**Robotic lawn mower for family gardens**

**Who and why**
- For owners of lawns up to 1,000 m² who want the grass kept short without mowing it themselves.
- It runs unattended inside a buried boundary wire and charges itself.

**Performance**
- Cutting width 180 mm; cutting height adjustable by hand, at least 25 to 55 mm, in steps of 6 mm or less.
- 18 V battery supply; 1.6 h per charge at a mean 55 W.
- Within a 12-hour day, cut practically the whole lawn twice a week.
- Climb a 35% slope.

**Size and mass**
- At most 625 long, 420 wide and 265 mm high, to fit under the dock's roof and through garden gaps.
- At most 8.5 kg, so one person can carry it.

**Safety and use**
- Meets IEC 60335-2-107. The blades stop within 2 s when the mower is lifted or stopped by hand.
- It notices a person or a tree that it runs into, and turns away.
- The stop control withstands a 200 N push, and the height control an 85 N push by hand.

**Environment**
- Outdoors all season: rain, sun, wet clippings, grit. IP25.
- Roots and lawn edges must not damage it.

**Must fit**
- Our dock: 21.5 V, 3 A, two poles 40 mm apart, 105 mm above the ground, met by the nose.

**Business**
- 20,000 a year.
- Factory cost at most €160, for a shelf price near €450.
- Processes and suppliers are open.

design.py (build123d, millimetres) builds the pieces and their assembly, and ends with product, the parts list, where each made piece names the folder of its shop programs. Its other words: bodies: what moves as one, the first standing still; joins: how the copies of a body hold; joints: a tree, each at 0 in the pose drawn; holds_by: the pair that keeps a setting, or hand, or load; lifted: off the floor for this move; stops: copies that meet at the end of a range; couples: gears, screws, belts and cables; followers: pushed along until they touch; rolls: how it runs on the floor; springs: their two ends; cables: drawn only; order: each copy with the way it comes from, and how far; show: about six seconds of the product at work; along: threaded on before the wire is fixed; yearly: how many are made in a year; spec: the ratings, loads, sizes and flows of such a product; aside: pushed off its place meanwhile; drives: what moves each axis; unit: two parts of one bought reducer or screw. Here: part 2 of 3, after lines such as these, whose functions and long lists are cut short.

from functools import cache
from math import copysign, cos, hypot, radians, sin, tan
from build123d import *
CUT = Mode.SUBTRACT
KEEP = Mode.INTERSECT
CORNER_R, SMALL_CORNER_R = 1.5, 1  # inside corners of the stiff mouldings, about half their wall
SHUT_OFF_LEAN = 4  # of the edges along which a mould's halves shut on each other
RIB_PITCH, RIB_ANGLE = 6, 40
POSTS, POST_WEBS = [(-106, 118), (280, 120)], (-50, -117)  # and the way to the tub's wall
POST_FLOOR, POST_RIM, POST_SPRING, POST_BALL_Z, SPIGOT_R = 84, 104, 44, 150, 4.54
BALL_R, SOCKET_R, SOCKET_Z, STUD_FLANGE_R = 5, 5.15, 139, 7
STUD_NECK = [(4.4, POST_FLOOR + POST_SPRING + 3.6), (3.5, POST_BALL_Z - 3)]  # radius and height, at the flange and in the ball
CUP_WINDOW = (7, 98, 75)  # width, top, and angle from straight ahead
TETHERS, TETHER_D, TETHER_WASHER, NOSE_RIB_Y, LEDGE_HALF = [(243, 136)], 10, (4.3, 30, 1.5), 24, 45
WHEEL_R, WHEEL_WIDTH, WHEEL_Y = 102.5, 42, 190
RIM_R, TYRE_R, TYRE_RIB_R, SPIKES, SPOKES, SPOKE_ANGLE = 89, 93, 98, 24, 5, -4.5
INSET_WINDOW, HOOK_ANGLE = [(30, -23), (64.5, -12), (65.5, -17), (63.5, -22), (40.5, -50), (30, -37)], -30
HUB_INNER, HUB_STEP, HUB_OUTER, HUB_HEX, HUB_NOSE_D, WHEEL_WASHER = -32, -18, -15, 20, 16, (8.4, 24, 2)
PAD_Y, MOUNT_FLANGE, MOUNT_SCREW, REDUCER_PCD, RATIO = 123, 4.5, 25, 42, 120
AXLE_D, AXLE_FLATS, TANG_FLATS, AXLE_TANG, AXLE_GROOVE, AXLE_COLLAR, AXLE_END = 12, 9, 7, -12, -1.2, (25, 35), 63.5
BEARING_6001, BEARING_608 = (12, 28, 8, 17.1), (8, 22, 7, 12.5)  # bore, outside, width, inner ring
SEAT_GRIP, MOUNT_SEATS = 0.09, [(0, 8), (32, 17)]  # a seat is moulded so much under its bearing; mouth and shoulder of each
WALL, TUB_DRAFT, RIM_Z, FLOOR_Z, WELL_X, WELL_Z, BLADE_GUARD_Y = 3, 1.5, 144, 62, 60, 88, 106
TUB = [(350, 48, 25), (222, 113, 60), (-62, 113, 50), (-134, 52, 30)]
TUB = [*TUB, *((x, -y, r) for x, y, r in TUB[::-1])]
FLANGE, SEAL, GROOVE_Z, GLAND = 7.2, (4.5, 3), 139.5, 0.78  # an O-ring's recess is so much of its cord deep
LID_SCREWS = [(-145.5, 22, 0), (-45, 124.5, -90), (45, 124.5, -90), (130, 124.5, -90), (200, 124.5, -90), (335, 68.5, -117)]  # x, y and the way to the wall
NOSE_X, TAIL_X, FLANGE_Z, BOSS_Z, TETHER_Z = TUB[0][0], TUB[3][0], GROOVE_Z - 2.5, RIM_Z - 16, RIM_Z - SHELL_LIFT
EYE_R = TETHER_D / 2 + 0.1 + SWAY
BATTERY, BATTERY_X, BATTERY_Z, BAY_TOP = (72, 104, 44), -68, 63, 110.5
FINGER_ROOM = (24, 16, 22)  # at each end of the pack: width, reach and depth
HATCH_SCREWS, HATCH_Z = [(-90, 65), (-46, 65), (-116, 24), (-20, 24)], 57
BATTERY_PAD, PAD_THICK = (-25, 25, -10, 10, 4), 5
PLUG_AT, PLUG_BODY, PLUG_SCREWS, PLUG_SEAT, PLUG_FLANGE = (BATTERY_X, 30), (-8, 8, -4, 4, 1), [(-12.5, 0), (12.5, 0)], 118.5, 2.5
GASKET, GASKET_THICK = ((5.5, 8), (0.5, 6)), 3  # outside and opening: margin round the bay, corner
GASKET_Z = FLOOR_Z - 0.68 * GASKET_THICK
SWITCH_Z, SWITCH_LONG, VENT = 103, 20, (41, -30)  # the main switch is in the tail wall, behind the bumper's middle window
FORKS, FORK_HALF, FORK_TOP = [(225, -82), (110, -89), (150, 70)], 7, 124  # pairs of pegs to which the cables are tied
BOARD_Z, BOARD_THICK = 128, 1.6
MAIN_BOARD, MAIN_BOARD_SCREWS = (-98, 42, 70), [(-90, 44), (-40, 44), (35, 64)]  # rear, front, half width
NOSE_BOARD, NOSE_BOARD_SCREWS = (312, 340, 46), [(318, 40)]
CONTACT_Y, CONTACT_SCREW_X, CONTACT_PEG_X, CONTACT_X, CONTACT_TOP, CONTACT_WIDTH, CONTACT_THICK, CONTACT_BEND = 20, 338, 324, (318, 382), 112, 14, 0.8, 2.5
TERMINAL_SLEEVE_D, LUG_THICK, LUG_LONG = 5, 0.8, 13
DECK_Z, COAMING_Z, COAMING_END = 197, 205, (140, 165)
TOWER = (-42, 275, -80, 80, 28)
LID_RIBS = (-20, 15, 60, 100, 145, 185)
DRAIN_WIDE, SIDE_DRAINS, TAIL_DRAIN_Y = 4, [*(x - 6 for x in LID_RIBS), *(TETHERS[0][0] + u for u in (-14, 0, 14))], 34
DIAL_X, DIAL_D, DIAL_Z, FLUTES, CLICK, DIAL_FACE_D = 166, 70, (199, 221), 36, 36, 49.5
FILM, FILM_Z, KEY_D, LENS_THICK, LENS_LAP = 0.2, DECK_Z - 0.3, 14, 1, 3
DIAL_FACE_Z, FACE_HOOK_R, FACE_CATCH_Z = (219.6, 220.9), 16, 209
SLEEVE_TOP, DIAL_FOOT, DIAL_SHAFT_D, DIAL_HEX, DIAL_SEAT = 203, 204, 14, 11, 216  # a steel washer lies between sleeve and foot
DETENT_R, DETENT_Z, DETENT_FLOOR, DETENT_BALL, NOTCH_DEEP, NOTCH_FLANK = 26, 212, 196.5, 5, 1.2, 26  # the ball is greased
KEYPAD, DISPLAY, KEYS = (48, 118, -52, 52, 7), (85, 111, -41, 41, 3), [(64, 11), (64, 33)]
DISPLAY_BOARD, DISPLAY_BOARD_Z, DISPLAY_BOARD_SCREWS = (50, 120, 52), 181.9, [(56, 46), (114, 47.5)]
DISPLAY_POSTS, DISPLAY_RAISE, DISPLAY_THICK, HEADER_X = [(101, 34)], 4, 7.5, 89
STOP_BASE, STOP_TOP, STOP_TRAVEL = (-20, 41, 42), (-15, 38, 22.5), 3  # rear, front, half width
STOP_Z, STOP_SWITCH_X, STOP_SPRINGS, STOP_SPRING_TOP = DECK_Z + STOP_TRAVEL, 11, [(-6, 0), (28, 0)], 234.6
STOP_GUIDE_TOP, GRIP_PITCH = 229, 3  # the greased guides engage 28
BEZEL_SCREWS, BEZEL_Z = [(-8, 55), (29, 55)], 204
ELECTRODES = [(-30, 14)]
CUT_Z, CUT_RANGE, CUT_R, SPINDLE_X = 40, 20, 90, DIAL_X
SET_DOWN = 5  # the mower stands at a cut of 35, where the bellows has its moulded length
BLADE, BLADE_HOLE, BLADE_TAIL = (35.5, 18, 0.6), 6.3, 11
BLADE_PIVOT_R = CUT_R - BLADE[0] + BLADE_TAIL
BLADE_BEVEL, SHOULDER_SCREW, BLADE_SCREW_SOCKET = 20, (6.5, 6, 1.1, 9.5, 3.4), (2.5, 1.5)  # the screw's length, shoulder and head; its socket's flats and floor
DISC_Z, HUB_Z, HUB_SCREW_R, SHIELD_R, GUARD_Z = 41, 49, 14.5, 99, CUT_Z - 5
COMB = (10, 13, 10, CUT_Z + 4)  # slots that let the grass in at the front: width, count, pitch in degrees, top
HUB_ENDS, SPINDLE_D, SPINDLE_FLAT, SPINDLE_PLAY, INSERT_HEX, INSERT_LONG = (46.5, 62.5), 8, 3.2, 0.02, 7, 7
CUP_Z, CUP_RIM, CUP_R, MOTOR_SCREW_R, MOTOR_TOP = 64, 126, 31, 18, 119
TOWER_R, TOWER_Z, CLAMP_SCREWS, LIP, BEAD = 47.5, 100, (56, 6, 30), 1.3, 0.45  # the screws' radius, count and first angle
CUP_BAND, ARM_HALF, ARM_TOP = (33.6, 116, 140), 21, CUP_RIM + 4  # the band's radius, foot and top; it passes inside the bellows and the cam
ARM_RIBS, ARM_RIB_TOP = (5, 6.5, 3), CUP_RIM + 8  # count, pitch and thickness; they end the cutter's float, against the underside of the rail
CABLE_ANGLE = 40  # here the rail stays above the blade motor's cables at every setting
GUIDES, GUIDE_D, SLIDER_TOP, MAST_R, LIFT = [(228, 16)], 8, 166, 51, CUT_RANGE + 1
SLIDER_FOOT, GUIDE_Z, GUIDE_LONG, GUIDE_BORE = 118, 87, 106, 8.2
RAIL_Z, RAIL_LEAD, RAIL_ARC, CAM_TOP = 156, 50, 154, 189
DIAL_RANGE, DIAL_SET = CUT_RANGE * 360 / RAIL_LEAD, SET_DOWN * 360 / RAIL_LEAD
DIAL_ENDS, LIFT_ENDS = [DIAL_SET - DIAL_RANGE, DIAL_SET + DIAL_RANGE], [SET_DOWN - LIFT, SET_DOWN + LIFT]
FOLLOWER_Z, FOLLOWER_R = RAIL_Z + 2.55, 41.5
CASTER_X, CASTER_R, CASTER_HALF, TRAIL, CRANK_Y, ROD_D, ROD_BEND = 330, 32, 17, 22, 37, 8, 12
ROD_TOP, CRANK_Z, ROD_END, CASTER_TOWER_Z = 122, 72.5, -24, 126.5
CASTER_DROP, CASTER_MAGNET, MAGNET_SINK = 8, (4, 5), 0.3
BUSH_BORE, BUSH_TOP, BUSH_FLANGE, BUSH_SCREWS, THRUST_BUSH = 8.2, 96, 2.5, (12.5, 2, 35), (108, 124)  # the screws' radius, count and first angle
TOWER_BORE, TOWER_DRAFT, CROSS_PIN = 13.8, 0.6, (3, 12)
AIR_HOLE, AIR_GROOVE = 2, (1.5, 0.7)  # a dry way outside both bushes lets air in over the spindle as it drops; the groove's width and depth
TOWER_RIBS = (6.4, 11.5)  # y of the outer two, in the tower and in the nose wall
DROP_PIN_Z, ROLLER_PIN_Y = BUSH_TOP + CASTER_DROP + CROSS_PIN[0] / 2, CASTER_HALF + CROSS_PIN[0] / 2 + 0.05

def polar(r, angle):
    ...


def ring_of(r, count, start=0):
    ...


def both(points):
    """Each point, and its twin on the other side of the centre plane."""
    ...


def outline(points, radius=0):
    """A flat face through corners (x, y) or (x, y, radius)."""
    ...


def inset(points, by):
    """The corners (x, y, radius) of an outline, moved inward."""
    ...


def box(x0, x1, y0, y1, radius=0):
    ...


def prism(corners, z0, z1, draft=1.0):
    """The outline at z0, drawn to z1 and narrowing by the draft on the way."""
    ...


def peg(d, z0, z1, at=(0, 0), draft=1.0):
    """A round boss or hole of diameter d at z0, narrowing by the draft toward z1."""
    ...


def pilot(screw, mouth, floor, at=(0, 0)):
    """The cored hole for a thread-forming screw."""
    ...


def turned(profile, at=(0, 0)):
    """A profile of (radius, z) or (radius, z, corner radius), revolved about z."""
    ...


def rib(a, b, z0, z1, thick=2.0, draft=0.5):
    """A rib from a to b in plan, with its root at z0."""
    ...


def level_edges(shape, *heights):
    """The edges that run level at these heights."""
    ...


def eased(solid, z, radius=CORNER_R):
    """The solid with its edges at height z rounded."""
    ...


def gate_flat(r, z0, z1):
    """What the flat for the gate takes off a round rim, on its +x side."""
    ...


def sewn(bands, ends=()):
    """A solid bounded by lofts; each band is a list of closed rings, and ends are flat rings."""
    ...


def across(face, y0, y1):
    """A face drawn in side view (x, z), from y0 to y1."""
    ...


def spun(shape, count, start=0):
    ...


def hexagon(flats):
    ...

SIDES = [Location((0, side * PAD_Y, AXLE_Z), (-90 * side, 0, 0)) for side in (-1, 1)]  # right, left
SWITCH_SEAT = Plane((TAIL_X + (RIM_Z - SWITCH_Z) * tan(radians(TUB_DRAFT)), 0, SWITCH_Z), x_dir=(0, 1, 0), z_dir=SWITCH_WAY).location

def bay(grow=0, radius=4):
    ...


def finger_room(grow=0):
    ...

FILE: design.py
def gasket_line(grow, radius):
    """Round the bay and its two finger rooms."""
    (a, b, c, d), (e, f, g, h) = bay(grow, radius), finger_room(grow)
    return [a, (e[0], a[1], 2), e, f, (f[0], b[1], 2), b, c, (g[0], c[1], 2), g, h, (h[0], d[1], 2), d]


def switch_hole():
    """For the main switch and its O-ring; it runs out to the slide that forms it."""
    return SWITCH_SEAT * turned([(0, -WALL - 1), (8.05, -WALL - 1), (8.2, -1.5 * GLAND), (9.85, -1.5 * GLAND), (14, 70), (0, 70)])


def socket_hole(d, mouth, floor, at):
    """A plain seat with a lead-in."""
    return turned([(0, mouth), (d / 2 + 0.6, mouth), (d / 2, mouth + copysign(0.6, floor - mouth)), (d / 2, floor), (0, floor)], at)


def gland(bore, cord, face, inward, at):
    """The recess for an O-ring under a flange."""
    return peg(bore + 2.55 * cord, face, face + inward * GLAND * cord, at, 0)


def with_ears(corners, ears, z0, z1):
    """The lid's flat flange, with a round ear at each screw and an arm for each of the shell's tethers."""
    with BuildSketch() as plan:
        add(outline(corners))
        with Locations(*(p[:2] for p in ears)):
            Circle(5.2)
        with Locations(*both(TETHERS)):
            Circle(EYE_R + WALL + 0.2)
        with Locations(*((x, y - copysign(20, y)) for x, y in both(TETHERS))):
            Rectangle(2 * EYE_R + WALL, 40)
    return Solid.extrude(plan.face().moved(Pos(0, 0, z0)), (0, 0, z1 - z0))


def tub_form(wall):
    """The tub's outside, or with a wall the room in it: the floor steps up over the cutter, and the wall stays even round every corner."""
    with BuildPart() as form:
        add(prism(inset(TUB, wall), RIM_Z, FLOOR_Z + wall, TUB_DRAFT))
        add(eased(prism(box(WELL_X - wall, 400, -150, 150), FLOOR_Z - 1, WELL_Z + wall, 3), WELL_Z + wall, CORNER_R + wall), mode=CUT)
        fillet(form.edges(Select.NEW) + level_edges(form.part, FLOOR_Z + wall), CORNER_R + WALL - wall)
    return form.part


def bay_form(wall):
    """The battery's bay with its finger rooms, or with a wall their outside."""
    with BuildPart() as form:
        for plan, top in ((bay(wall), BAY_TOP), (finger_room(wall), FLOOR_Z + FINGER_ROOM[2])):
            add(eased(prism(plan, FLOOR_Z, top + wall), top + wall, CORNER_R + wall))
        fillet([edge for edge in form.edges(Select.NEW) if edge.center().Z > FLOOR_Z + 1], CORNER_R + WALL - wall)
    return form.part


@cache
def post_cup():
    """The cup of a shell post, still solid, with the two webs that reach along x to the tub."""
    slope = across(outline([(0, POST_RIM), (17.5, POST_RIM), (25, RIM_Z + 1), (0, RIM_Z + 1)]), -12, 12)
    with BuildPart() as cup:
        add(peg(32, POST_RIM, POST_FLOOR - WALL))
        add([rib((12, v), (39, v), RIM_Z, WELL_Z + 1, 3.4).cut(slope) for v in (-8, 8)])
        fillet(cup.edges(Select.NEW), CORNER_R)
    return cup.part


@cache
def tub_blank():
    floor, well, tower = FLOOR_Z + WALL, WELL_Z + WALL, (SPINDLE_X, 0)
    tall = [(*p, FLOOR_Z) for p in both(MAIN_BOARD_SCREWS[2:])] + [(*p, WELL_Z) for p in both(NOSE_BOARD_SCREWS)]
    with BuildPart() as room:
        add(tub_form(WALL))
        add([bay_form(WALL), peg(2 * TOWER_R + 7, WELL_Z, TOWER_Z, tower), peg(TOWER_BORE + 2 * WALL, WELL_Z, RIM_Z + 1, (CASTER_X, 0), TOWER_DRAFT)], mode=CUT)
        fillet(room.edges(Select.NEW).filter_by_position(Axis.Z, FLOOR_Z, RIM_Z - 1), CORNER_R)
        # Three ribs tie the caster's tower to the nose wall
        add([rib((CASTER_X + 3, side * TOWER_RIBS[0]), (NOSE_X - 1, side * TOWER_RIBS[1]), WELL_Z, RIM_Z + 1, WALL) for side in (1, 0, -1)], mode=CUT)
        fillet(room.edges(Select.NEW).filter_by_position(Axis.Z, WELL_Z, RIM_Z - 1), SMALL_CORNER_R)
        reach = BUSH_SCREWS[0] + 3.6
        add(Location((CASTER_X, 0, 0), BUSH_SCREWS[2]) * prism(box(-reach, reach, -3.4, 3.4, 3), WELL_Z, WELL_Z + 11), mode=CUT)
        add([rib((x, side * 100), (x, side * 115), FLOOR_Z, 132, 2.2) for x in (-52, 80, 120, 200) for side in (1, -1)], mode=CUT)
        add([rib((tower[0] + a[0], a[1]), (tower[0] + b[0], b[1]), WELL_Z, 97, 2.2) for a, b in ((polar(49, k), polar(106, k)) for k in (65, 90, 125, 150, 210, 235, 270, 295))], mode=CUT)
        add([peg(8, WELL_Z, TOWER_Z + LIP, (tower[0] + x, y)) for x, y in ring_of(*CLAMP_SCREWS)] + [peg(GUIDE_D + 6, WELL_Z, SLIDER_FOOT - LIFT, p) for p in both(GUIDES)], mode=CUT)
        add([peg(8.5, FLOOR_Z, FLOOR_Z + 14, p) for p in both(HATCH_SCREWS)] + [peg(7, BAY_TOP, BOARD_Z, p) for p in both(MAIN_BOARD_SCREWS[:2])], mode=CUT)
        add([peg(7.5, BOARD_Z, z, (x, y), -1.5) for x, y, z in tall], mode=CUT)
        add([Pos(*PLUG_AT) * peg(6.5, BAY_TOP, PLUG_SEAT, p) for p in PLUG_SCREWS] + [peg(4.5, WELL_Z, FORK_TOP, (x, y + side * FORK_HALF), 0.7) for x, y in FORKS for side in (1, -1)], mode=CUT)
    with BuildPart() as tub:
        add(tub_form(0))
        # Blade guards
        add([rib((WELL_X - 8, y), (205, y), WELL_Z + 2, 48, 3.4, 0.6) for y in (BLADE_GUARD_Y, -BLADE_GUARD_Y)])
        fillet(tub.edges(Select.NEW), CORNER_R)
        # Rim for the seal's groove, and the cups of the shell posts
        add(prism(inset(TUB, -FLANGE), RIM_Z, FLANGE_Z, 2))
        fillet(tub.edges(Select.NEW).filter_by_position(Axis.Z, FLOOR_Z, FLANGE_Z + 0.1), CORNER_R)
        add([Location((x, side * y, 0), side * inward) * post_cup() for (x, y), inward in zip(POSTS, POST_WEBS) for side in (1, -1)])
        fillet(tub.edges(Select.NEW).filter_by_position(Axis.Z, FLOOR_Z, FLANGE_Z + 0.1), CORNER_R)
        # Each boss for the lid has a neck to the rim and a gusset to the wall; a bar between the rear two takes the bumper's ledge
        add([peg(9.8, RIM_Z, BOSS_Z, p, 1.5) for p in both(LID_SCREWS)])
        for (x, y, inward), fall in zip(LID_SCREWS, (0, *[9.5] * 5)):
            foot = BOSS_Z + 0.5
            gusset = rib((0, 0), (13.5, 0), GROOVE_Z - 1.5, foot - 10.5, 2.4).cut(across(outline([(-1, foot), (4.6, foot), (14, foot - fall), (14, foot - 12), (-1, foot - 12)]), -3, 3))
            for side in (1, -1):
                place = Location((x, side * y, 0), side * inward)
                add([place * prism(box(0, 6, -4.4, 4.4), RIM_Z, GROOVE_Z - 2, 1.5), place * gusset])
        x, y, _ = LID_SCREWS[0]
        add(rib((x - 2.4, -y), (x - 2.4, y), RIM_Z, BOSS_Z, WALL))
        add([peg(GUIDE_D + 6, WELL_Z + 1, GUIDE_Z - 2.3, p) for p in both(GUIDES)])
        add(room.part, mode=CUT)
        # The caster's tower ends under the sensor board; its ribs run on up to the rim ahead of it
        back, edge = CASTER_X - 12, NOSE_BOARD[1] + 1.5
        add(across(outline([(back, CASTER_TOWER_Z), (edge - 0.2, CASTER_TOWER_Z, 3), (edge + 0.2, FLANGE_Z), (edge + 4, RIM_Z + 1), (back, RIM_Z + 1)]), -20, 20), mode=CUT)
        add(prism(inset(TUB, -5), RIM_Z, GROOVE_Z, 2).cut(prism(inset(TUB, 0.1), RIM_Z + 1, GROOVE_Z - 1, -2)), mode=CUT)
        add([turned([(SPIGOT_R, POST_FLOOR), (13, POST_FLOOR, CORNER_R), (13.3, POST_RIM + 1), (0, POST_RIM + 1), (0, POST_FLOOR + 11), (4, POST_FLOOR + 11), (SPIGOT_R, POST_FLOOR + 10)], p) for p in both(POSTS)], mode=CUT)
        add([peg(4.5, POST_FLOOR - WALL, POST_FLOOR + 8.5, p) for p in both(POSTS)], mode=CUT)
        wide, top, angle = CUP_WINDOW  # it runs out through the floor, as a drain
        add([Location((x, y, 0), copysign(angle, y)) * prism(box(9.5, 20, -wide / 2, wide / 2), POST_FLOOR - 4, top, 2) for x, y in both(POSTS)], mode=CUT)
        # Battery bay, cutter opening, the caster's blind tower and the vent
        add([bay_form(0), Pos(*PLUG_AT) * prism(inset(box(*PLUG_BODY), -0.4), BAY_TOP + 4, BAY_TOP - 1), peg(2 * TOWER_R, TOWER_Z + 1, WELL_Z - 1, tower, -1)], mode=CUT)
        add([peg(TOWER_BORE, WELL_Z, THRUST_BUSH[1], (CASTER_X, 0), TOWER_DRAFT), peg(12.2, floor + 1, FLOOR_Z - 1, VENT, 0)], mode=CUT)
        # Screw holes
        add([pilot(4.2, RIM_Z, RIM_Z - 14, p) for p in both(LID_SCREWS)] + [pilot(3.5, FLOOR_Z, FLOOR_Z + 11.5, p) for p in both(HATCH_SCREWS)], mode=CUT)
        add([pilot(3.5, TOWER_Z + LIP, WELL_Z + 3, (tower[0] + x, y)) for x, y in ring_of(*CLAMP_SCREWS)], mode=CUT)
        add([socket_hole(GUIDE_D - 0.08, SLIDER_FOOT - LIFT, GUIDE_Z, p) for p in both(GUIDES)] + [pilot(2.9, WELL_Z, WELL_Z + 8.5, (CASTER_X + x, y)) for x, y in ring_of(*BUSH_SCREWS)], mode=CUT)
        add([pilot(2.9, BOARD_Z, BOARD_Z - 9, p) for p in both(MAIN_BOARD_SCREWS + NOSE_BOARD_SCREWS)] + [Pos(*PLUG_AT) * pilot(2.9, PLUG_SEAT, BAY_TOP - 1, p) for p in PLUG_SCREWS], mode=CUT)
        add([peg(3.6, BOARD_Z - 11.5, z - 1, (x, y), -1.5) for x, y, z in tall] + [peg(3.2, BAY_TOP - 0.5, BOARD_Z - 11.5, p) for p in both(MAIN_BOARD_SCREWS[:2])], mode=CUT)
        add([peg(TERMINAL_SLEEVE_D - 0.06, well + 1, WELL_Z - 1, p, 0) for p in both([(CONTACT_SCREW_X, CONTACT_Y)])], mode=CUT)
        add(gland(12, 1.5, FLOOR_Z, 1, VENT), mode=CUT)
        add([peg(3, WELL_Z, WELL_Z - 2, p, 3) for p in both([(CONTACT_PEG_X, CONTACT_Y)])])
    return tub.part


def make_tub():
    corners = both([(MOUNT_SCREW, MOUNT_SCREW), (-MOUNT_SCREW, MOUNT_SCREW)])
    with BuildPart() as pad:
        add([peg(62.4, 0, -12.6, draft=-1), *(peg(9.6, 0, -12.6, p, -1) for p in corners)])
    with BuildPart() as tub:
        add(tub_blank())
        add([side * pad.part for side in SIDES])
        fillet([edge for edge in tub.edges(Select.NEW) if abs(edge.center().Y) > PAD_Y - 12 and edge.center().Z < FLANGE_Z - 2], SMALL_CORNER_R)
        add([side * hole for side in SIDES for hole in (peg(54, 0, -20), *(pilot(4.2, 0, -10.5, p) for p in corners))], mode=CUT)
        add(switch_hole(), mode=CUT)
    return tub.part


def make_lid():
    top, under, dial = RIM_Z + WALL, DECK_Z - WALL, (DIAL_X, 0)
    with BuildPart() as lid:
        add(with_ears(inset(TUB, -FLANGE), both(LID_SCREWS), RIM_Z, top))
        # The console's deck, with a coaming that closes the gap under the surround and lets rain run off in front
        add(prism(box(*TOWER), top - 1, COAMING_Z, 2))
        fillet(lid.edges(Select.NEW), CORNER_R)
        add([eased(prism(inset(box(*TOWER), 4), COAMING_Z, DECK_Z, 1), DECK_Z, SMALL_CORNER_R), across(outline([(COAMING_END[0] - 2.5, COAMING_Z + 1), (COAMING_END[1], DECK_Z), (300, DECK_Z), (300, COAMING_Z + 1)]), -90, 90)], mode=CUT)
        add([rib((x, side * 78.5), (x, side * 117), top - 1, top + 6) for x in LID_RIBS for side in (1, -1)] + [rib((-136, y), (-40, y), top - 1, top + 6) for y in (-45, 0, 45)])
        add(prism(inset(TUB, 3), top - 1, top + 5).cut(prism(inset(TUB, 5), top - 2, top + 6, -1)))  # keeps the rim down on the seal between the screws
        # An eye for each of the shell's tethers, braced to the console
        for x, y in both(TETHERS):
            inner, outer = copysign(TOWER[3] - 2.5, y), y - copysign(EYE_R - 2, y)
            slope = Plane.YZ.location * prism([(outer, top + 6), (inner, top + 28), (inner, top + 40), (outer, top + 40)], x - 20, x + 20, 0)
            add([peg(2 * (EYE_R + WALL), top - 1, top + 7, (x, y)), *(rib((x + u, inner), (x + u, outer), top - 1, top + 30, 2.2).cut(slope) for u in (-8, 8))])
            add(peg(2 * EYE_R, RIM_Z, top + 12, (x, y), -1), mode=CUT)
        add(eased(prism(inset(box(*TOWER), WALL - 0.1), RIM_Z - 1, under, 2), under), mode=CUT)
        fillet(lid.edges(Select.NEW), CORNER_R + WALL)
        add([peg(GUIDE_D + 4.6, under + 1, SLIDER_TOP + LIFT, p) for p in both(GUIDES)])
        add([socket_hole(GUIDE_D + 0.15, SLIDER_TOP + LIFT, under, p) for p in both(GUIDES)], mode=CUT)
        add(prism(inset(TUB, -4.75), RIM_Z, GROOVE_Z + 0.675 * SEAL[1], 2).cut(prism(inset(TUB, -0.15), RIM_Z + 0.5, GROOVE_Z, -2)))  # tongue on the seal
        # Dial: scale ring with its ticks, sleeve, detent and end stops
        add(turned([(36.5, DECK_Z - 1), (47, DECK_Z - 1), (47, DECK_Z), (46, DECK_Z + 1.2), (37, DECK_Z + 1.2), (36.5, DECK_Z)], dial))
        add([prism(box(39, 45, -0.6, 0.6), DECK_Z + 2, DECK_Z + 0.7, 3).rotate(Axis.Z, -a).moved(Pos(*dial)) for a in range(int(DIAL_ENDS[0]), int(DIAL_ENDS[1]) + 1, CLICK)], mode=CUT)
        add([peg(22, under + 1, SLEEVE_TOP, dial), peg(20, under + 1, CAM_TOP + 0.3, dial), peg(9.6, under + 1, DETENT_Z - 0.8, (DIAL_X + DETENT_R, 0))])
        fillet(lid.edges(Select.NEW), SMALL_CORNER_R)
        add([rib((24, -side * 3.5), (34, -side * 3.5), under + 0.5, CAM_TOP + 1, 4, 0).rotate(Axis.Z, side * (180 - DIAL_RANGE)).moved(Pos(*dial)) for side in (1, -1)])
        bore = DIAL_SHAFT_D / 2
        add([turned([(0, CAM_TOP), (bore + 0.8, CAM_TOP), (bore + 0.2, CAM_TOP + 1), (bore + 0.09, SLEEVE_TOP - 2.7), (bore + 1.6, SLEEVE_TOP - 2.7), (bore + 1.6, SLEEVE_TOP - 0.3), (bore + 1.9, SLEEVE_TOP), (0, SLEEVE_TOP)], dial),
             peg(DETENT_BALL + 0.15, DETENT_Z, DETENT_FLOOR, (DIAL_X + DETENT_R, 0), 0)], mode=CUT)
        # Keypad in its raised border, which is open in front to drain; display and its board
        rear, front, _, half, corner = KEYPAD
        add(prism(box(rear - 3, front + 12, -half - 6, half + 6, corner + 4), DECK_Z - 1, DECK_Z + 1, 35).cut(
            prism(box(rear - 0.9, front + 30, -half - 1, half + 1, corner + 1), DECK_Z - 2, DECK_Z + 2, -5), prism(box(front - 4, front + 40, -70, 70), DECK_Z - 2, DECK_Z + 2, -20)))
        add([peg(6.5, under + 0.5, DISPLAY_BOARD_Z + BOARD_THICK, p) for p in both(DISPLAY_BOARD_SCREWS)])
        add([prism(inset(box(*KEYPAD), -0.4), DECK_Z, FILM_Z, 10), prism(inset(box(*DISPLAY), -LENS_LAP - 0.3), DECK_Z, FILM_Z - LENS_THICK, 3), prism(box(*DISPLAY), DECK_Z, under - 0.1, 1)], mode=CUT)
        add([peg(KEY_D, DECK_Z, under - 1, p) for p in both(KEYS)] + [pilot(2.9, DISPLAY_BOARD_Z, DISPLAY_BOARD_Z + 10.1, p) for p in both(DISPLAY_BOARD_SCREWS)], mode=CUT)
        # Stop button: guides, switch hole and bosses for its bezel; rain electrodes
        add([turned([(5.3, DECK_Z - 1), (7.45, DECK_Z - 1), (7.1, STOP_GUIDE_TOP), (6.05, STOP_GUIDE_TOP), (5.62, STOP_GUIDE_TOP - 0.6)], p) for p in STOP_SPRINGS] + [peg(7.5, under + 0.5, DECK_Z - 10, p) for p in both(BEZEL_SCREWS)])
        add([peg(12.2, DECK_Z + 1, under - 1, (STOP_SWITCH_X, 0), 0), *(pilot(2.9, DECK_Z, DECK_Z - 8, p) for p in both(BEZEL_SCREWS)), *(peg(3.1, DECK_Z + 1, under - 1, p, 0) for p in both(ELECTRODES))], mode=CUT)
        add(gland(12, 1.5, DECK_Z, -1, (STOP_SWITCH_X, 0)), mode=CUT)
        add([peg(4.6, top + 1, RIM_Z - 1, p, 0) for p in both(LID_SCREWS)], mode=CUT)
        drains = [((x, TOWER[3] + 3), (x, TETHERS[0][1] - 10)) for x in SIDE_DRAINS] + [((TAIL_X, TAIL_DRAIN_Y), (TAIL_X + 12, TAIL_DRAIN_Y))]
        add([rib((a[0], side * a[1]), (b[0], side * b[1]), top + 8, top, DRAIN_WIDE, 1) for a, b in drains for side in (1, -1)], mode=CUT)
    return lid.part


def make_lid_seal():
    return sheet(outline(inset(TUB, -0.2 - SEAL[0])), GROOVE_Z, SEAL[1], [outline(inset(TUB, -0.2))])


def make_battery_hatch():
    left = [(53.5, 62, 14), (20, 80, 14), (-20, 80, 14), (-53.5, 62, 14)]
    plan = [(BATTERY_X + way * x, way * y, r) for way in (1, -1) for x, y, r in left]
    with BuildPart() as hatch:
        add(prism(plan, FLOOR_Z, HATCH_Z, 3))
        add(prism(inset(plan, 2.2), FLOOR_Z + 1, GASKET_Z, 3), mode=CUT)
        add([peg(7.6, GASKET_Z - 0.5, FLOOR_Z, p) for p in both(HATCH_SCREWS)] + [rib((BATTERY_X - 35, y), (BATTERY_X + 35, y), GASKET_Z - 0.5, BATTERY_Z) for y in (-44, -24, 0, 24, 44)])
        add([peg(4.1, FLOOR_Z + 1, HATCH_Z - 1, p) for p in both(HATCH_SCREWS)], mode=CUT)
    return hatch.part


def sheet(face, z0, thick, holes=()):
    with BuildPart() as flat:
        with BuildSketch(Plane.XY.offset(z0)):
            add(face)
            for hole in holes:
                add(hole, mode=CUT)
        extrude(amount=thick)
    return flat.part


def disc(d, at=(0, 0)):
    return Face(Wire.make_circle(d / 2)).moved(Pos(at[0], at[1]))


def make_hatch_gasket():
    return sheet(outline(gasket_line(*GASKET[0])), 0, GASKET_THICK, [outline(gasket_line(*GASKET[1]))])


def make_battery_pad():
    return sheet(outline(box(*BATTERY_PAD)), 0, PAD_THICK)


def make_battery():
    long, wide, high = BATTERY
    with BuildPart() as battery:
        Box(long, wide, high, align=(Align.CENTER, Align.CENTER, Align.MIN))
        fillet(battery.edges().filter_by(Axis.Z), 8)
        chamfer(battery.edges().group_by(Axis.Z)[-1], 1)
        add(Pos(0, PLUG_AT[1]) * prism(inset(box(*PLUG_BODY), -0.15), high, high - 8.5, 0), mode=CUT)
    return battery.part


def make_battery_plug():
    """It hangs through the bay's roof, and the pack is pushed onto it."""
    top, nose = PLUG_SEAT + PLUG_FLANGE, BATTERY_Z + BATTERY[2] - 7.5
    with BuildPart() as plug:
        add([prism(box(*PLUG_BODY), top + 4.5, nose + 2, 0), prism(box(*PLUG_BODY), nose + 2, nose, 35), prism(box(-17, 17, -8, 8, 3), PLUG_SEAT, top, 0)])
        add([peg(3.2, PLUG_SEAT - 1, top + 1, p, 0) for p in PLUG_SCREWS], mode=CUT)
    return plug.part


def make_charging_contact():
    (rear, front), t, r = CONTACT_X, CONTACT_THICK, CONTACT_BEND
    high = CONTACT_TOP - WELL_Z + t
    with BuildPart() as contact:
        add(across(outline([(rear, 0), (front, 0, r + t), (front, high), (front - t, high), (front - t, t, r), (rear, t)]), -CONTACT_WIDTH / 2, CONTACT_WIDTH / 2))
        fillet(contact.edges().filter_by(Axis.Z).group_by(Axis.X)[0] + contact.edges().filter_by(Axis.X).group_by(Axis.Z)[-1], 2)
        add([peg(3.2, -1, 2, (x, 0), 0) for x in (CONTACT_SCREW_X, CONTACT_PEG_X)], mode=CUT)
    return contact.part


def make_terminal_lug():
    with BuildPart() as lug:
        add([peg(8, 0, LUG_THICK, draft=0), prism(box(5 - LUG_LONG, 0, -2, 2), 0, LUG_THICK, 0), prism(box(-LUG_LONG, 6 - LUG_LONG, -2, 2), 0, 4, 0)])
        add(peg(3.2, -1, 2, draft=0), mode=CUT)
    return lug.part


def bare_board(size, screws):
    rear, front, half = size
    return sheet(outline(box(rear, front, -half, half, 3)), 0, BOARD_THICK, [disc(3.2, p) for p in both(screws)])


def make_main_board():
    return bare_board(MAIN_BOARD, MAIN_BOARD_SCREWS)


def make_sensor_board():
    return bare_board(NOSE_BOARD, NOSE_BOARD_SCREWS)


def make_display_board():
    return bare_board(DISPLAY_BOARD, DISPLAY_BOARD_SCREWS + DISPLAY_POSTS)


# ---- Console


def make_keypad_film():
    return sheet(outline(box(*KEYPAD)), 0, FILM, [outline(box(*DISPLAY))])


def make_display_lens():
    return sheet(outline(inset(box(*DISPLAY), -LENS_LAP)), 0, LENS_THICK)


def make_display():
    """The module stands on its header and on two tapped posts."""
    with BuildPart() as display:
        add(prism(inset(box(*DISPLAY), 0.8), DISPLAY_RAISE, DISPLAY_RAISE + DISPLAY_THICK, 0))
        add([prism(box(HEADER_X - 1.25, HEADER_X + 1.25, -7.6, 7.6), 0, DISPLAY_RAISE, 0), *(peg(5.5, 0, DISPLAY_RAISE, p, 0) for p in both(DISPLAY_POSTS))])
        add([peg(3, 0, 5.5, p, 0) for p in both(DISPLAY_POSTS)], mode=CUT)
    return display.part


def face_blank(barb=0):
    """The cap over the dial's screw; it is prised off at its notch."""
    (low, high), r, z = DIAL_FACE_Z, FACE_HOOK_R, FACE_CATCH_Z
    hook = [(r - 1.3, low + 0.3), (r + 0.1, low + 0.3), (r - 0.05, z + 0.3), *([(r + barb, z - 0.55), (r + barb, z - 0.9)] if barb else []), (r - 0.3, z - 2.6), (r - 1.1, z - 2.6)]
    with BuildPart() as face:
        add(turned([(0, low), (r - 2, low), (DIAL_FACE_D / 2, low + 0.2), (DIAL_FACE_D / 2 - 0.1, high), (0, high)]))
        add(spun(across(outline(hook), -3, 3) & prism(box(r - 3, r + 3, -2.5, 2.5), high, z - 4, 0.6), 2, 90))
        add(prism(box(-DIAL_FACE_D / 2 - 1, 1 - DIAL_FACE_D / 2, -2, 2), high + 1, low - 1), mode=CUT)
        add(gate_flat(DIAL_FACE_D / 2, low, high + 1), mode=CUT)
    return face.part


def make_dial_face():
    return face_blank(0.9)


def make_height_dial():
    (low, high), r, face = DIAL_Z, DIAL_D / 2, DIAL_FACE_D / 2 + 0.25
    with BuildPart() as dial:
        add(turned([(r, low), (r - 0.4, high - 1.5), (r - 1.9, high), (face + 0.2, high), (face, DIAL_FACE_Z[0]), (4.9, DIAL_FACE_Z[0]), (4.7, DIAL_SEAT), (2.3, DIAL_SEAT), (2.3, DIAL_FOOT), (8.9, DIAL_FOOT), (9.1, high - 3.5),
                    (DETENT_R - 1.5, high - 3.5), (DETENT_R - 1.3, DETENT_Z), (DETENT_R + 1.3, DETENT_Z), (DETENT_R + 1.5, high - 3.5), (r - 3.3, high - 3.5), (r - 2.9, low)]))
        add(spun(Solid.make_cylinder(2.2, 30, Plane((r + 1.3, 0, low - 2), z_dir=(-0.02, 0, 1))), FLUTES, 5), mode=CUT)
        # Catches and slots for the face's hooks, hexagon for the cam and the detent's notches
        add(spun(prism(box(FACE_HOOK_R + 0.3, FACE_HOOK_R + 2, -3.4, 3.4), high - 3, FACE_CATCH_Z, 0.55), 2, 90))
        add(spun(prism(box(FACE_HOOK_R - 2.6, FACE_HOOK_R + 0.25, -2.9, 2.9), high - 1, high - 4, 0.6), 2, 90), mode=CUT)
        half = (NOTCH_DEEP + 1) / tan(radians(NOTCH_FLANK))
        notch = Plane.YZ.location * prism([(-half, DETENT_Z - 1), (half, DETENT_Z - 1), (0, DETENT_Z + NOTCH_DEEP)], DETENT_R - 3, DETENT_R + 3, 0)
        add([prism(hexagon(DIAL_HEX + 0.25), DIAL_FOOT, DIAL_SEAT - 2.4, 0.6), *spun(notch, 360 // CLICK)], mode=CUT)
    return dial.part

def stop_form(wall):
    """The button: an upright foot, sides that flare below a slanting crease, and a top that rises toward the front."""
    (rear, front, half), (top_rear, top_front, top_half) = STOP_BASE, STOP_TOP

    def level(x0, x1, y, z0, z1, radius):
        rise = Vector(x1 - x0, 0, z1 - z0)
        return Plane((x0, 0, z0), x_dir=rise, z_dir=(z0 - z1, 0, x1 - x0)) * outline(box(0, rise.length, -y, y, radius)).outer_wire()

    low, side = STOP_Z - bool(wall), 1.3 * wall
    foot = (rear + wall, front - wall, half - wall, low, low, 6 - wall)
    flare = (rear + 0.2 + wall, front - 0.2 - wall, half - 0.2 - wall, BEZEL_Z + 3.5 - wall, BEZEL_Z + 3.5 - wall, 6 - wall)
    crease = (rear + 1.2 + wall, top_front + 0.8 - wall, top_half + 3 - side, 213 - wall, 232 - wall, 6 - wall)
    shoulder = (top_rear - 0.8 + wall, top_front + 0.2 - wall, top_half + 1 - wall, 235 - wall, 238 - wall, 6 - wall)
    top = [] if wall else [(top_rear + 0.6, top_front - 1, top_half - 0.6, 236.5, 239.3, 5)]
    blend = [[c + down * (f - c) + up * (s - c) for f, c, s in zip(flare, crease, shoulder)] for down, up in ((0.04, 0), (0.01, 0.02), (0, 0.08))]  # rounds the crease over about 2 mm
    r = [level(*row) for row in (foot, flare, *blend, shoulder, *top)]
    return sewn([r[0:2], r[1:3], r[2:5], *(r[k:k + 2] for k in range(4, len(r) - 1))], (r[0], r[-1]))


def make_stop_button():
    rear, front, half = STOP_BASE
    with BuildSketch() as grip:
        with Locations(Location((0, 0), RIB_ANGLE)):
            with GridLocations(0, GRIP_PITCH, 1, 21):
                Rectangle(100, 1.2)
        add(outline([(-22.5, -0.4), (-22.5, -19, 3), (22.5, -19, 3), (22.5, -0.4)]), mode=KEEP)
        mirror(about=Plane.XZ)
    with BuildPart() as button:
        add(stop_form(0))
        add(prism(box(rear + 6, front - 6, -half - 4, half + 4, 1), STOP_Z, STOP_Z + 1.8))  # lips under the bezel
        room = stop_form(1.8)
        add(room.fillet(SMALL_CORNER_R, room.faces().sort_by(Axis.Z)[-1].edges()), mode=CUT)
        add([turned([(0, STOP_Z + 0.3), (4.85, STOP_Z + 0.3), (5.22, STOP_Z + 0.9), (5.56, 236 + 0.055 * p[0]), (0, 236 + 0.055 * p[0])], p) for p in STOP_SPRINGS])
        fillet(button.edges(Select.NEW), SMALL_CORNER_R)
        add([eased(peg(7.75, STOP_Z, STOP_SPRING_TOP, p, 0.6), STOP_SPRING_TOP, 0.3) for p in STOP_SPRINGS], mode=CUT)
        add(turned([(2.1, STOP_Z + 5.5), (3.5, STOP_Z + 5.5), (3.85, 236), (1.75, 236)], (STOP_SWITCH_X, 0)))
        fillet(button.edges(Select.NEW), SMALL_CORNER_R)
        add([Location((11.5, 0, 237.55), (0, -3.1, 0)) * Solid.extrude(face, (0, 0, 1)) for face in grip.faces() if face.area > 3], mode=CUT)
    return button.part


def make_stop_bezel():
    rear, front, half = STOP_BASE
    with BuildPart() as bezel:
        add(prism(box(rear - 3.2, front + 3.2, -half - 7.5, half + 7.5, 7), DECK_Z, BEZEL_Z, 4))
        add([prism(box(x - 5, x + 5, *sorted((y - copysign(7, y), y + copysign(5, y))), 3), DECK_Z, DECK_Z + 2.5) for x, y in both(BEZEL_SCREWS)])
        add([prism(box(rear - 0.45, front + 0.45, -half - 0.45, half + 0.45, 6.4), DECK_Z, BEZEL_Z), prism(box(rear - 0.6, front + 0.6, -half - 4.8, half + 4.8, 4.6), DECK_Z, STOP_Z + 1.8)], mode=CUT)
        add([peg(3.2, DECK_Z - 1, DECK_Z + 4, p, 0) for p in both(BEZEL_SCREWS)], mode=CUT)
        add([prism(box(rear - 5, front + 5, y - 4, y + 4), DECK_Z - 1, DECK_Z + 1.2, 3) for y in (-28, 28)], mode=CUT)  # drains
    return bezel.part


# ---- Height setting and cutter; the cutter's pieces stand about the spindle


def make_height_cam():
    sections = []
    for k in range(-11, 12):
        angle = RAIL_ARC * k / 11
        z, high = RAIL_Z + angle * RAIL_LEAD / 360, CAM_TOP + 0.6
        lean = (high - z) * tan(radians(0.8))
        corners = [(37.5 + lean, z - 3, 3), (49, z - 3), (48.9, z), (40 + lean, z, SMALL_CORNER_R), (40, high), (37.5, high)]
        sections.append((Plane.XZ * outline(corners)).outer_wire().rotate(Axis((0, 0, z - 3), (1, 0, 0)), -SHUT_OFF_LEAN * k / 11).rotate(Axis.Z, angle))
    shaft = DIAL_SHAFT_D / 2
    with BuildPart() as cam:
        add(Solid.make_loft(sections))
        add(peg(100, CAM_TOP, CAM_TOP + 2), mode=CUT)
        add(turned([(4.4, CAM_TOP - 3), (38.7, CAM_TOP - 3), (38.8, CAM_TOP), (shaft + 0.08, CAM_TOP, SMALL_CORNER_R), (shaft - 0.06, DIAL_FOOT - 0.7), (shaft - 0.5, DIAL_FOOT - 0.1), (0, DIAL_FOOT - 0.1), (0, 200.4), (4.1, 200.4, SMALL_CORNER_R)]))
        fillet(max(level_edges(cam.part, CAM_TOP - 3), key=lambda edge: edge.length), CORNER_R)
        add([prism(hexagon(DIAL_HEX + 0.1), DIAL_FOOT - 1, DIAL_SEAT - 2.4, 0.6), rib((-24, 0), (-34, 0), CAM_TOP - 1, CAM_TOP + 3, 3, 0)])
        add(pilot(4.2, DIAL_SEAT - 2.4, 202), mode=CUT)
    return cam.part


FOLLOWER = Location((0, 0, FOLLOWER_Z), (0, 90, 0))


@cache
def cup_blank():
    x, y = GUIDES[0][0] - SPINDLE_X, GUIDES[0][1]
    mast = [(MAST_R, 8), (x - 4, y - 2), (x - 1.5, y - 4.6), (MAST_R + 3.8, 6.5)]
    (band, foot, top), (count, pitch, thick) = CUP_BAND, ARM_RIBS
    ribs = [(k - (count - 1) / 2) * pitch for k in range(count)]
    with BuildPart() as cup:
        # A thick band round the mouth and a wide, ribbed arm carry a knock on the shield to the guides
        add(turned([(0, CUP_Z), (CUP_R, CUP_Z), (CUP_R + 0.8, foot - 6), (band - 0.2, foot), (band, CUP_RIM), (band - 0.3, top), (0, top)]))
        add([prism(box(20, x, -ARM_HALF, ARM_HALF), CUP_RIM, ARM_TOP), prism([*mast, *((u, -v) for u, v in mast[::-1])], CUP_RIM + 1, SLIDER_TOP - 0.2, 0.5)])
        add([peg(GUIDE_D + 7.5, CUP_RIM, SLIDER_TOP, (x, side * y), 0.6) for side in (1, -1)] + [rib((25, v), (MAST_R + 2 if abs(v) < mast[0][1] else x - 5, v), CUP_RIM + 1, ARM_RIB_TOP, thick) for v in ribs])
        add([peg(GUIDE_D + 7.5, CUP_RIM, SLIDER_FOOT, (x, side * y), 0.6) for side in (1, -1)])
        add([peg(GUIDE_D - 0.2, SLIDER_FOOT, SLIDER_TOP, (x, side * y), 0.55) for side in (1, -1)], mode=CUT)
        add(prism(box(20, band + 0.5, -4.7, 4.7), ARM_TOP + 0.5, top + 1, -4).rotate(Axis.Z, CABLE_ANGLE), mode=CUT)  # notch for the motor's cables
        add([peg(2 * CUP_R - 5, CUP_Z + 3, top + 1, draft=-1), peg(22.2, CUP_Z + 4, CUP_Z - 1, draft=0), *(peg(4.5, CUP_Z + 4, CUP_Z - 1, p, 0) for p in ring_of(MOTOR_SCREW_R, 4, 45))], mode=CUT)
        add(turned([(21.65, CUP_Z + 4), (24.35, CUP_Z + 4), (24.3, CUP_Z + 3 - 2 * GLAND), (21.7, CUP_Z + 3 - 2 * GLAND)]), mode=CUT)  # for a 44 x 2 O-ring, round the motor's pilot and screws
    return cup.part


def cup_moulding():
    with BuildPart() as cup:
        add(cup_blank())
        add(FOLLOWER * peg(9, MAST_R + 2, MAST_R + 7.5))
        add(FOLLOWER * peg(4.96, MAST_R - 1, MAST_R + 9, draft=0), mode=CUT)
    return cup.part


def make_motor_cup():
    with BuildPart() as cup:
        add(cup_moulding())
        add([peg(GUIDE_BORE, SLIDER_FOOT - 1, SLIDER_TOP + 1, (x - SPINDLE_X, y), 0) for x, y in both(GUIDES)], mode=CUT)
    return cup.part


def bellows_profiles():
    """Outside and inside, from the bottom up. EPDM of 50 Shore A with a wall of 0.75: the lowest cut stretches it with 1.6 N of the cutter's 8. Each lip has a bead, drawn before it is squeezed."""
    foot, high, folds, half = CUP_Z - SET_DOWN, TOWER_Z + LIP, 4, 0.9
    step = (TOWER_Z - 3 - foot) / (2 * folds)
    line = [(35.4 if k % 2 == 0 else 45.7, foot + 1.3 + k * step) for k in range(2 * folds + 1)]
    bead = lambda r, z, way: [(r, z), (r + 0.4, z + way * BEAD), (r + 1.6, z + way * BEAD), (r + 2, z)]
    return ([(34.4, foot - LIP), *((r + half, z) for r, z in line), (37.4, TOWER_Z), *bead(48, TOWER_Z, -1), (51, TOWER_Z), (51, high)],
            [(24.2, foot - LIP), (24.2, foot), *bead(25, foot, 1), (33.4, foot), *((r - half, z) for r, z in line), (35.4, high)])


def make_cutter_bellows():
    outside, inside = bellows_profiles()
    with BuildPart() as bellows:
        add(turned(outside + inside[::-1]))
    return bellows.part


def make_bellows_clamp():
    z = TOWER_Z + LIP
    with BuildPart() as clamp:
        with BuildSketch(Plane.XY.offset(z)):
            Circle(54)
            Circle(36, mode=CUT)
            with Locations(*ring_of(*CLAMP_SCREWS)):
                Circle(5.2)
                Circle(1.95, mode=CUT)
        extrude(amount=2.7)
    return clamp.part


def make_blade_shield():
    """Its skirt reaches below the blades all round, at every setting."""
    top, r, (wide, count, pitch, high) = CUP_Z - LIP, SHIELD_R, COMB
    with BuildPart() as shield:
        add(turned([(8.5, CUP_Z), (23.9, CUP_Z), (24, top), (72, top, 12), (r - 0.5, 53, 6), (r + 0.3, GUARD_Z), (r - 2.3, GUARD_Z), (r - 3, 51.2, 3.5), (71.6, top - 2.5, 9.5), (10.7, top - 2.5), (10.5, 56.5), (8.7, 56.5)]))
        add([peg(4.5, CUP_Z + 1, top - 4, p, 0) for p in ring_of(MOTOR_SCREW_R, 4, 45)], mode=CUT)
        add([prism(box(r - 6, r + 4, -wide / 2, wide / 2), GUARD_Z, high, 6).rotate(Axis.Z, (k - (count - 1) / 2) * pitch) for k in range(count)], mode=CUT)
    return shield.part


def make_blade_stator():
    face = CUP_Z + 3
    with BuildPart() as stator:
        add(turned([(5.05, face - 2), (11, face - 2), (11, face), (26, face), (26, MOTOR_TOP - 2), (24, MOTOR_TOP), (0, MOTOR_TOP), (0, face + 49), (4.05, face + 49), (4.05, face + 43), (13.5, face + 43), (13.5, face + 9), (5.05, face + 9)]))
        add([peg(4, face, face + 7.5, p, 0) for p in ring_of(MOTOR_SCREW_R, 4, 45)], mode=CUT)
    return stator.part


def make_blade_rotor():
    face, end, shoulder, r = CUP_Z + 3, HUB_ENDS[0] + 0.5, HUB_ENDS[1], SPINDLE_D / 2
    with BuildPart() as rotor:
        add(turned([(2, end), (r - 0.4, end), (r, end + 0.4), (r, shoulder), (5, shoulder), (5, face + 9.2), (13, face + 9.2), (13, face + 42.8), (4, face + 42.8), (4, face + 48), (0, face + 48), (0, end + 12), (2, end + 12)]))
        add(prism(box(SPINDLE_FLAT, 5, -4, 4), end - 1, shoulder, 0), mode=CUT)
    return rotor.part


def hub_bore(stock, draft):
    """Round with one flat, through the hub."""
    low, high = HUB_ENDS[0] - 0.5, HUB_ENDS[1] + 0.5
    return peg(SPINDLE_D + SPINDLE_PLAY - 2 * stock, low, high, draft=-draft).cut(prism(box(SPINDLE_FLAT + SPINDLE_PLAY / 2 - stock, 6, -6, 6), low, high, draft))


def hub_casting():
    low, high = HUB_ENDS
    with BuildPart() as hub:
        add(turned([(0, low), (6.9, low), (7, HUB_Z), (20, HUB_Z), (19.85, HUB_Z + 3, 0.8), (7.5, HUB_Z + 3, 1), (7.1, high), (0, high)]))
        add([peg(8.6, HUB_Z + 2, HUB_Z + 6.5, p, 3) for p in ring_of(HUB_SCREW_R, 3, 60)])
        add(hub_bore(0.4, 1), mode=CUT)
    return hub.part


def make_disc_hub():
    """The bore is broached to size, and the screw clamps the hub against the shaft's shoulder."""
    with BuildPart() as hub:
        add(hub_casting())
        add([hub_bore(0, 0), *(peg(4, HUB_Z - 1, HUB_Z + 8, p, 0) for p in ring_of(HUB_SCREW_R, 3, 60))], mode=CUT)
    return hub.part


def make_blade_disc():
    with BuildPart() as blade_disc:
        add(turned([(7.1, HUB_Z), (28, HUB_Z, 6), (45.5, DISC_Z + 3, 6), (73.3, DISC_Z + 3), (73.5, DISC_Z + 6), (75.8, DISC_Z + 6), (76, DISC_Z), (45, DISC_Z, 9), (27.5, HUB_Z - 3, 3), (7.1, HUB_Z - 3)]))
        add([peg(12.8, DISC_Z + 2, DISC_Z + INSERT_LONG, p, 2) for p in ring_of(BLADE_PIVOT_R, 3)])
        add(spun(Pos(BLADE_PIVOT_R, 0) * prism(hexagon(INSERT_HEX - 0.06), DISC_Z - 1, DISC_Z + INSERT_LONG + 1, 0), 3), mode=CUT)
        add([peg(4.5, HUB_Z + 1, HUB_Z - 4, p, 0) for p in ring_of(HUB_SCREW_R, 3, 60)], mode=CUT)
    return blade_disc.part


def make_blade_insert():
    """It goes in from above: the flange takes the blade's pull, the hexagon the screw's torque, and its end the screw's shoulder."""
    with BuildPart() as insert:
        add([prism(hexagon(INSERT_HEX), 0, INSERT_LONG, 0), peg(10, INSERT_LONG, INSERT_LONG + 1, draft=0)])
        add([peg(4, 0, INSERT_LONG + 1, draft=0), peg(4.2, 0, 0.9, draft=0)], mode=CUT)
    return insert.part


def make_blade():
    long, wide, thick = BLADE
    land = thick / tan(radians(BLADE_BEVEL))
    with BuildPart() as blade:
        add(prism(box(-BLADE_TAIL, long - BLADE_TAIL, -wide / 2, wide / 2, 1), 0, thick, 0))
        add([Plane.YZ.location * prism([(side * (wide / 2 + land), -thick), (side * (wide / 2 + land), 2 * thick), (side * (wide / 2 - 2 * land), 2 * thick)], -20, 40, 0) for side in (1, -1)], mode=CUT)
        add(peg(BLADE_HOLE, -1, 2, draft=0), mode=CUT)
    return blade.part


def make_blade_screw():
    long, shoulder_d, shoulder, head_d, top = SHOULDER_SCREW
    flats, floor = BLADE_SCREW_SOCKET
    with BuildPart() as screw:
        add(turned([(0, -long), (1.5, -long), (2, 0.5 - long), (2, -0.7), (1.77, -0.7), (1.77, 0), (shoulder_d / 2, 0), (shoulder_d / 2, shoulder), (head_d / 2, shoulder), (head_d / 2, top - 0.8), (head_d / 2 - 0.65, top), (0, top)]))
        add(prism(hexagon(flats), top, floor, 0), mode=CUT)
    return screw.part


# ---- Caster


def spindle_corners():
    return [(0, 0, ROD_TOP), (0, 0, CRANK_Z), (-TRAIL, CRANK_Y, CRANK_Z), (-TRAIL, CRANK_Y, CASTER_R), (-TRAIL, ROD_END, CASTER_R)]


CROSS_PINS = [Location((0, 0, DROP_PIN_Z), (90, 0, 0)), *(Location((-TRAIL, side * ROLLER_PIN_Y, CASTER_R), (0, 90, 0)) for side in (1, -1))]


def make_caster_spindle():
    d, long = CASTER_MAGNET
    with BuildPart() as spindle:
        with BuildLine():
            FilletPolyline(*spindle_corners(), radius=ROD_BEND)
        with BuildSketch(Plane.XY.offset(ROD_TOP)):
            Circle(ROD_D / 2)
        sweep()
        chamfer([edge for face in spindle.faces().filter_by(GeomType.PLANE) for edge in face.edges()], 0.5)
        add([place * peg(CROSS_PIN[0], -ROD_D, ROD_D, draft=0) for place in CROSS_PINS], mode=CUT)
        floor, r = ROD_TOP - MAGNET_SINK - long, d / 2 + 0.05
        add(turned([(0, ROD_TOP), (r, ROD_TOP), (r, floor), (0, floor - r * tan(radians(31)))]), mode=CUT)
    return spindle.part


def tower_r(z):
    return TOWER_BORE / 2 - (z - WELL_Z) * tan(radians(TOWER_DRAFT))


def make_caster_bush():
    """Greased. Its two screws free the whole caster from below."""
    foot, bore = WELL_Z - BUSH_FLANGE, BUSH_BORE / 2
    with BuildPart() as bush:
        with BuildSketch(Plane.XY.offset(foot)):
            Circle(9)
            SlotCenterToCenter(2 * BUSH_SCREWS[0], 8, rotation=BUSH_SCREWS[2])
            with Locations(*ring_of(*BUSH_SCREWS)):
                Circle(1.6, mode=CUT)
        extrude(amount=BUSH_FLANGE)
        add(turned([(0, WELL_Z), (tower_r(WELL_Z) - 0.12, WELL_Z), (tower_r(BUSH_TOP - 0.5) - 0.12, BUSH_TOP - 0.5), (tower_r(BUSH_TOP) - 0.6, BUSH_TOP), (0, BUSH_TOP)]))
        add(turned([(0, foot), (bore + 0.5, foot), (bore, foot + 0.5), (bore + 0.1, BUSH_TOP), (0, BUSH_TOP)]), mode=CUT)
        add(peg(AIR_HOLE, BUSH_TOP, foot - 1, polar(tower_r(BUSH_TOP) - 0.2, BUSH_SCREWS[2] - 90), TOWER_DRAFT), mode=CUT)
    return bush.part


def make_thrust_bush():
    """Greased. The spindle's end bears on its floor, and carries the nose."""
    (low, high), bore, (wide, deep) = THRUST_BUSH, BUSH_BORE / 2, AIR_GROOVE
    with BuildPart() as bush:
        add(turned([(bore + 0.8, low), (tower_r(low) + 0.03, low), (tower_r(high - 0.5) + 0.03, high - 0.5), (tower_r(high) - 0.5, high), (0, high), (0, ROD_TOP), (bore, ROD_TOP), (bore + 0.13, low + 0.8)]))
        # The air goes up the outside, across the top and through the floor
        for inner, foot in ((tower_r(high) - deep, low - 1), (0, high - deep)):
            add(rib((inner, 0), (TOWER_BORE, 0), high, foot, wide, TOWER_DRAFT), mode=CUT)
        add(peg(AIR_HOLE, high, ROD_TOP - 1), mode=CUT)
    return bush.part


def make_caster_wheel():
    """Each of its two 608 bearings sits on eight straight crush ribs in a drafted pocket."""
    r, seat, step = CASTER_R, BEARING_608[1] / 2, CASTER_HALF - BEARING_608[2]
    side = [(r - 0.2, step, 20), (r - 1.8, CASTER_HALF), (r - 3.7, CASTER_HALF), (r - 4, 1.5), (14.2, 1.5), (13.9, CASTER_HALF), (seat + 0.8, CASTER_HALF), (seat + 0.4, CASTER_HALF - 0.5), (seat + 0.3, step), (10.1, step)]
    with BuildPart() as wheel:
        add(turned([(r, 0), *side, (9.9, 0), *((p[0], -p[1], *p[2:]) for p in side[::-1])]))
        for way in (1, -1):
            grip = turned([(seat + 1, way * step), (seat - SEAT_GRIP / 2, way * step), (seat - SEAT_GRIP / 2, way * (CASTER_HALF - 1.5)), (seat + 1, way * (CASTER_HALF - 0.2))])
            add(spun(grip & rib((seat - 1, 0), (seat + 2, 0), way * step, way * CASTER_HALF, 2.4, 1), 8))
            add(spun(rib((13, 0), (r - 2.5, 0), way, way * 9, 2, 1), 6))
    return wheel.part


# ---- Shell posts


def stud_core():
    return peg(4.4, POST_FLOOR + POST_SPRING - 10, POST_BALL_Z + 2, draft=1.2)


def stud_neck_r(z):
    (low_r, low), (high_r, high) = STUD_NECK
    return low_r + (high_r - low_r) * (z - low) / (high - low)


def make_ball_stud():
    seat, ball = POST_FLOOR + POST_SPRING, POST_BALL_Z
    with BuildPart() as stud:
        add(turned([(0, seat - 10), (4, seat - 10), (SPIGOT_R, seat - 9), (SPIGOT_R, seat), (STUD_FLANGE_R, seat), (STUD_FLANGE_R, seat + 3), *STUD_NECK, (0, STUD_NECK[1][1])]))
        with Locations((0, 0, ball)):
            Sphere(BALL_R)
        add(stud_core(), mode=CUT)
    return stud.part


def boot_profiles():
    """Outside and inside, from the bottom up. The foot is pressed into its cup, and the neck is stretched 5% over the stud."""
    seat = POST_FLOOR + POST_SPRING
    folds = [(14.2, 107.2), (10.8, 110), (13.4, 112.6), (10, 115.2), (12.4, 117.8), (9.4, 120.4), (11.4, 123), (8.4, 125.6)]
    return ([(13.55, POST_RIM - 8), (13.7, POST_RIM), *((r + 0.9, z) for r, z in folds), (8.4, seat + 4.6), (5, seat + 6.5)],
            [(11.7, POST_RIM - 8), (11.7, POST_RIM), *((r - 0.9, z) for r, z in folds), (7.4, seat + 0.1), (0.95 * STUD_FLANGE_R, seat + 0.8), (0.95 * STUD_FLANGE_R, seat + 3.1), (4.25, seat + 4), (4.2, seat + 6.5)])


def make_post_boot():
    outside, inside = boot_profiles()
    with BuildPart() as boot:
        add(turned(outside + inside[::-1]))
    return boot.part


# ---- Springs: wire, outside, active coils, free and fitted length
POST_COIL, STOP_COIL, DETENT_COIL = (2.5, 14, 13, 44.2, POST_SPRING), (0.6, 6.8, 16, 50, STOP_SPRING_TOP - DECK_Z), (0.6, 4.8, 9, 18.5, 12.2)


def pin(d, long, edge=0.5):
    return revolved([(0, 0), (d / 2 - edge, 0), (d / 2, edge), (d / 2, long - edge), (d / 2 - edge, long), (0, long)])


def ring(bore, outside, z0, z1):
    with BuildPart() as part:
        add(turned([(bore / 2, z0), (outside / 2, z0), (outside / 2, z1), (bore / 2, z1)]))
    return part.part


def coil(wire, outside, coils, free, fitted):
    return ring(outside - 2 * wire, outside, 0, fitted)


def make_post_spring():
    return coil(*POST_COIL)


def make_stop_spring():
    return coil(*STOP_COIL)


def make_detent_spring():
    return coil(*DETENT_COIL)


# ---- Standard parts


def revolved(profile):
    with BuildPart() as part:
        add(turned(profile))
    return part.part


def recessed(profile, size, top, cross=True):
    """A screw with a cross recess or a hexagon socket."""
    with BuildPart() as screw:
        add(turned(profile))
        add(spun(prism(box(-size / 2, size / 2, -size / 9, size / 9), top + 1, top * 0.45, 0), 4)[:2] if cross else prism(hexagon(size), top + 1, top * 0.4, 0), mode=CUT)
    return screw.part


def tapping_screw(d, long):
    head, high = 0.95 * d, 0.83 * d
    return recessed([(0, -long), (0.1 * d, -long), (d / 2, 0.8 * d - long), (d / 2, 0), (head, 0), (head, 0.48 * d), (0.62 * d, high), (0, high)], d, high)


def machine_screw(d, long, head, high, crown, socket=0):
    return recessed([(0, -long), (0.38 * d, -long), (d / 2, 0.12 * d - long), (d / 2, 0), (head / 2, 0), (head / 2, 0.45 * high), (crown / 2, high), (0, high)], socket or d, high, not socket)


def nut(d, flats, high, collar=0):
    with BuildPart() as part:
        add(prism(hexagon(flats), 0, high, 0))
        if collar:
            add(peg(flats - 0.8, high, high + collar, draft=20))
        add(peg(d, -1, high + collar + 1, draft=0), mode=CUT)
    return part.part


def washer(bore, outside, thick):
    return ring(bore, outside, 0, thick)


def e_clip(groove, outside, thick):
    return sheet(disc(outside), 0, thick, [disc(groove), outline([(0, -0.4 * groove), (0.4 * outside, -0.4 * groove), (outside, -outside / 2), (outside, outside / 2), (0.4 * outside, 0.4 * groove), (0, 0.4 * groove)])])


def o_ring(bore, cord):
    with BuildPart() as part:
        Torus((bore + cord) / 2, cord / 2)
    return part.part


def ball(d):
    with BuildPart() as part:
        Sphere(d / 2)
    return part.part


def bearing_rings(bore, outside, wide, inner):
    shields = (inner + 0.7 * (outside - inner)) / 2
    return ring(bore, inner, 0, wide), revolved([(inner / 2 + 0.02, 0.3), (shields, 0.3), (shields, 0), (outside / 2, 0), (outside / 2, wide), (shields, wide), (shields, wide - 0.3), (inner / 2 + 0.02, wide - 0.3)])


def panel_switch(d, flange, long, plunger):
    """A sealed round switch: its flange stands on z = 0, and its plunger runs in a bore from above."""
    return revolved([(plunger / 2 + 0.05, 2.5), (flange / 2 - 1, 2.5), (flange / 2, 1.5), (flange / 2, 0), (d / 2, 0), (d / 2, -long), (0, -long), (0, -6), (plunger / 2 + 0.05, -6)])


def at(x, y, z, flip=False, turn=0):
    return Location((x, y, z), (180 * flip, 0, turn))


def names(piece, count, first=1):
    return [f"{piece}-{k}" for k in range(first, first + count)]


if __name__ == "__main__":
    home, tower, caster = Location(), at(SPINDLE_X, 0, 0), at(CASTER_X, 0, 0)
    cutter, dial = at(SPINDLE_X, 0, -SET_DOWN), at(SPINDLE_X, 0, 0, turn=DIAL_SET)
    # Right, then left; the left wheel is turned to meet the hooks of its mirrored cover
    turning = [side * Rot(0, 0, angle) for side, angle in zip(SIDES, (SPOKE_ANGLE, -SPOKE_ANGLE - 2 * HOOK_ANGLE))]
    wheels = [place * Pos(0, 0, WHEEL_Y - PAD_Y) for place in turning]
    nut_z = WHEEL_Y + HUB_OUTER - PAD_Y
    roller = caster * Location((-TRAIL, 0, CASTER_R), (90, 0, 0))
    pivots = [cutter * Rot(0, 0, a) * Pos(BLADE_PIVOT_R, 0, 0) for a in (0, 120, 240)]
    posts = [at(x, y, 0) for x, y in both(POSTS)]
    caster_seats = [roller * Pos(0, 0, z) for z in (-CASTER_HALF, CASTER_HALF - BEARING_608[2])]
    terminals = [at(x, y, WELL_Z) for x, y in both([(CONTACT_SCREW_X, CONTACT_Y)])]
    axle_seats = [side * Pos(0, 0, z) for side in SIDES for z in (0, AXLE_COLLAR[0] - BEARING_6001[2])]
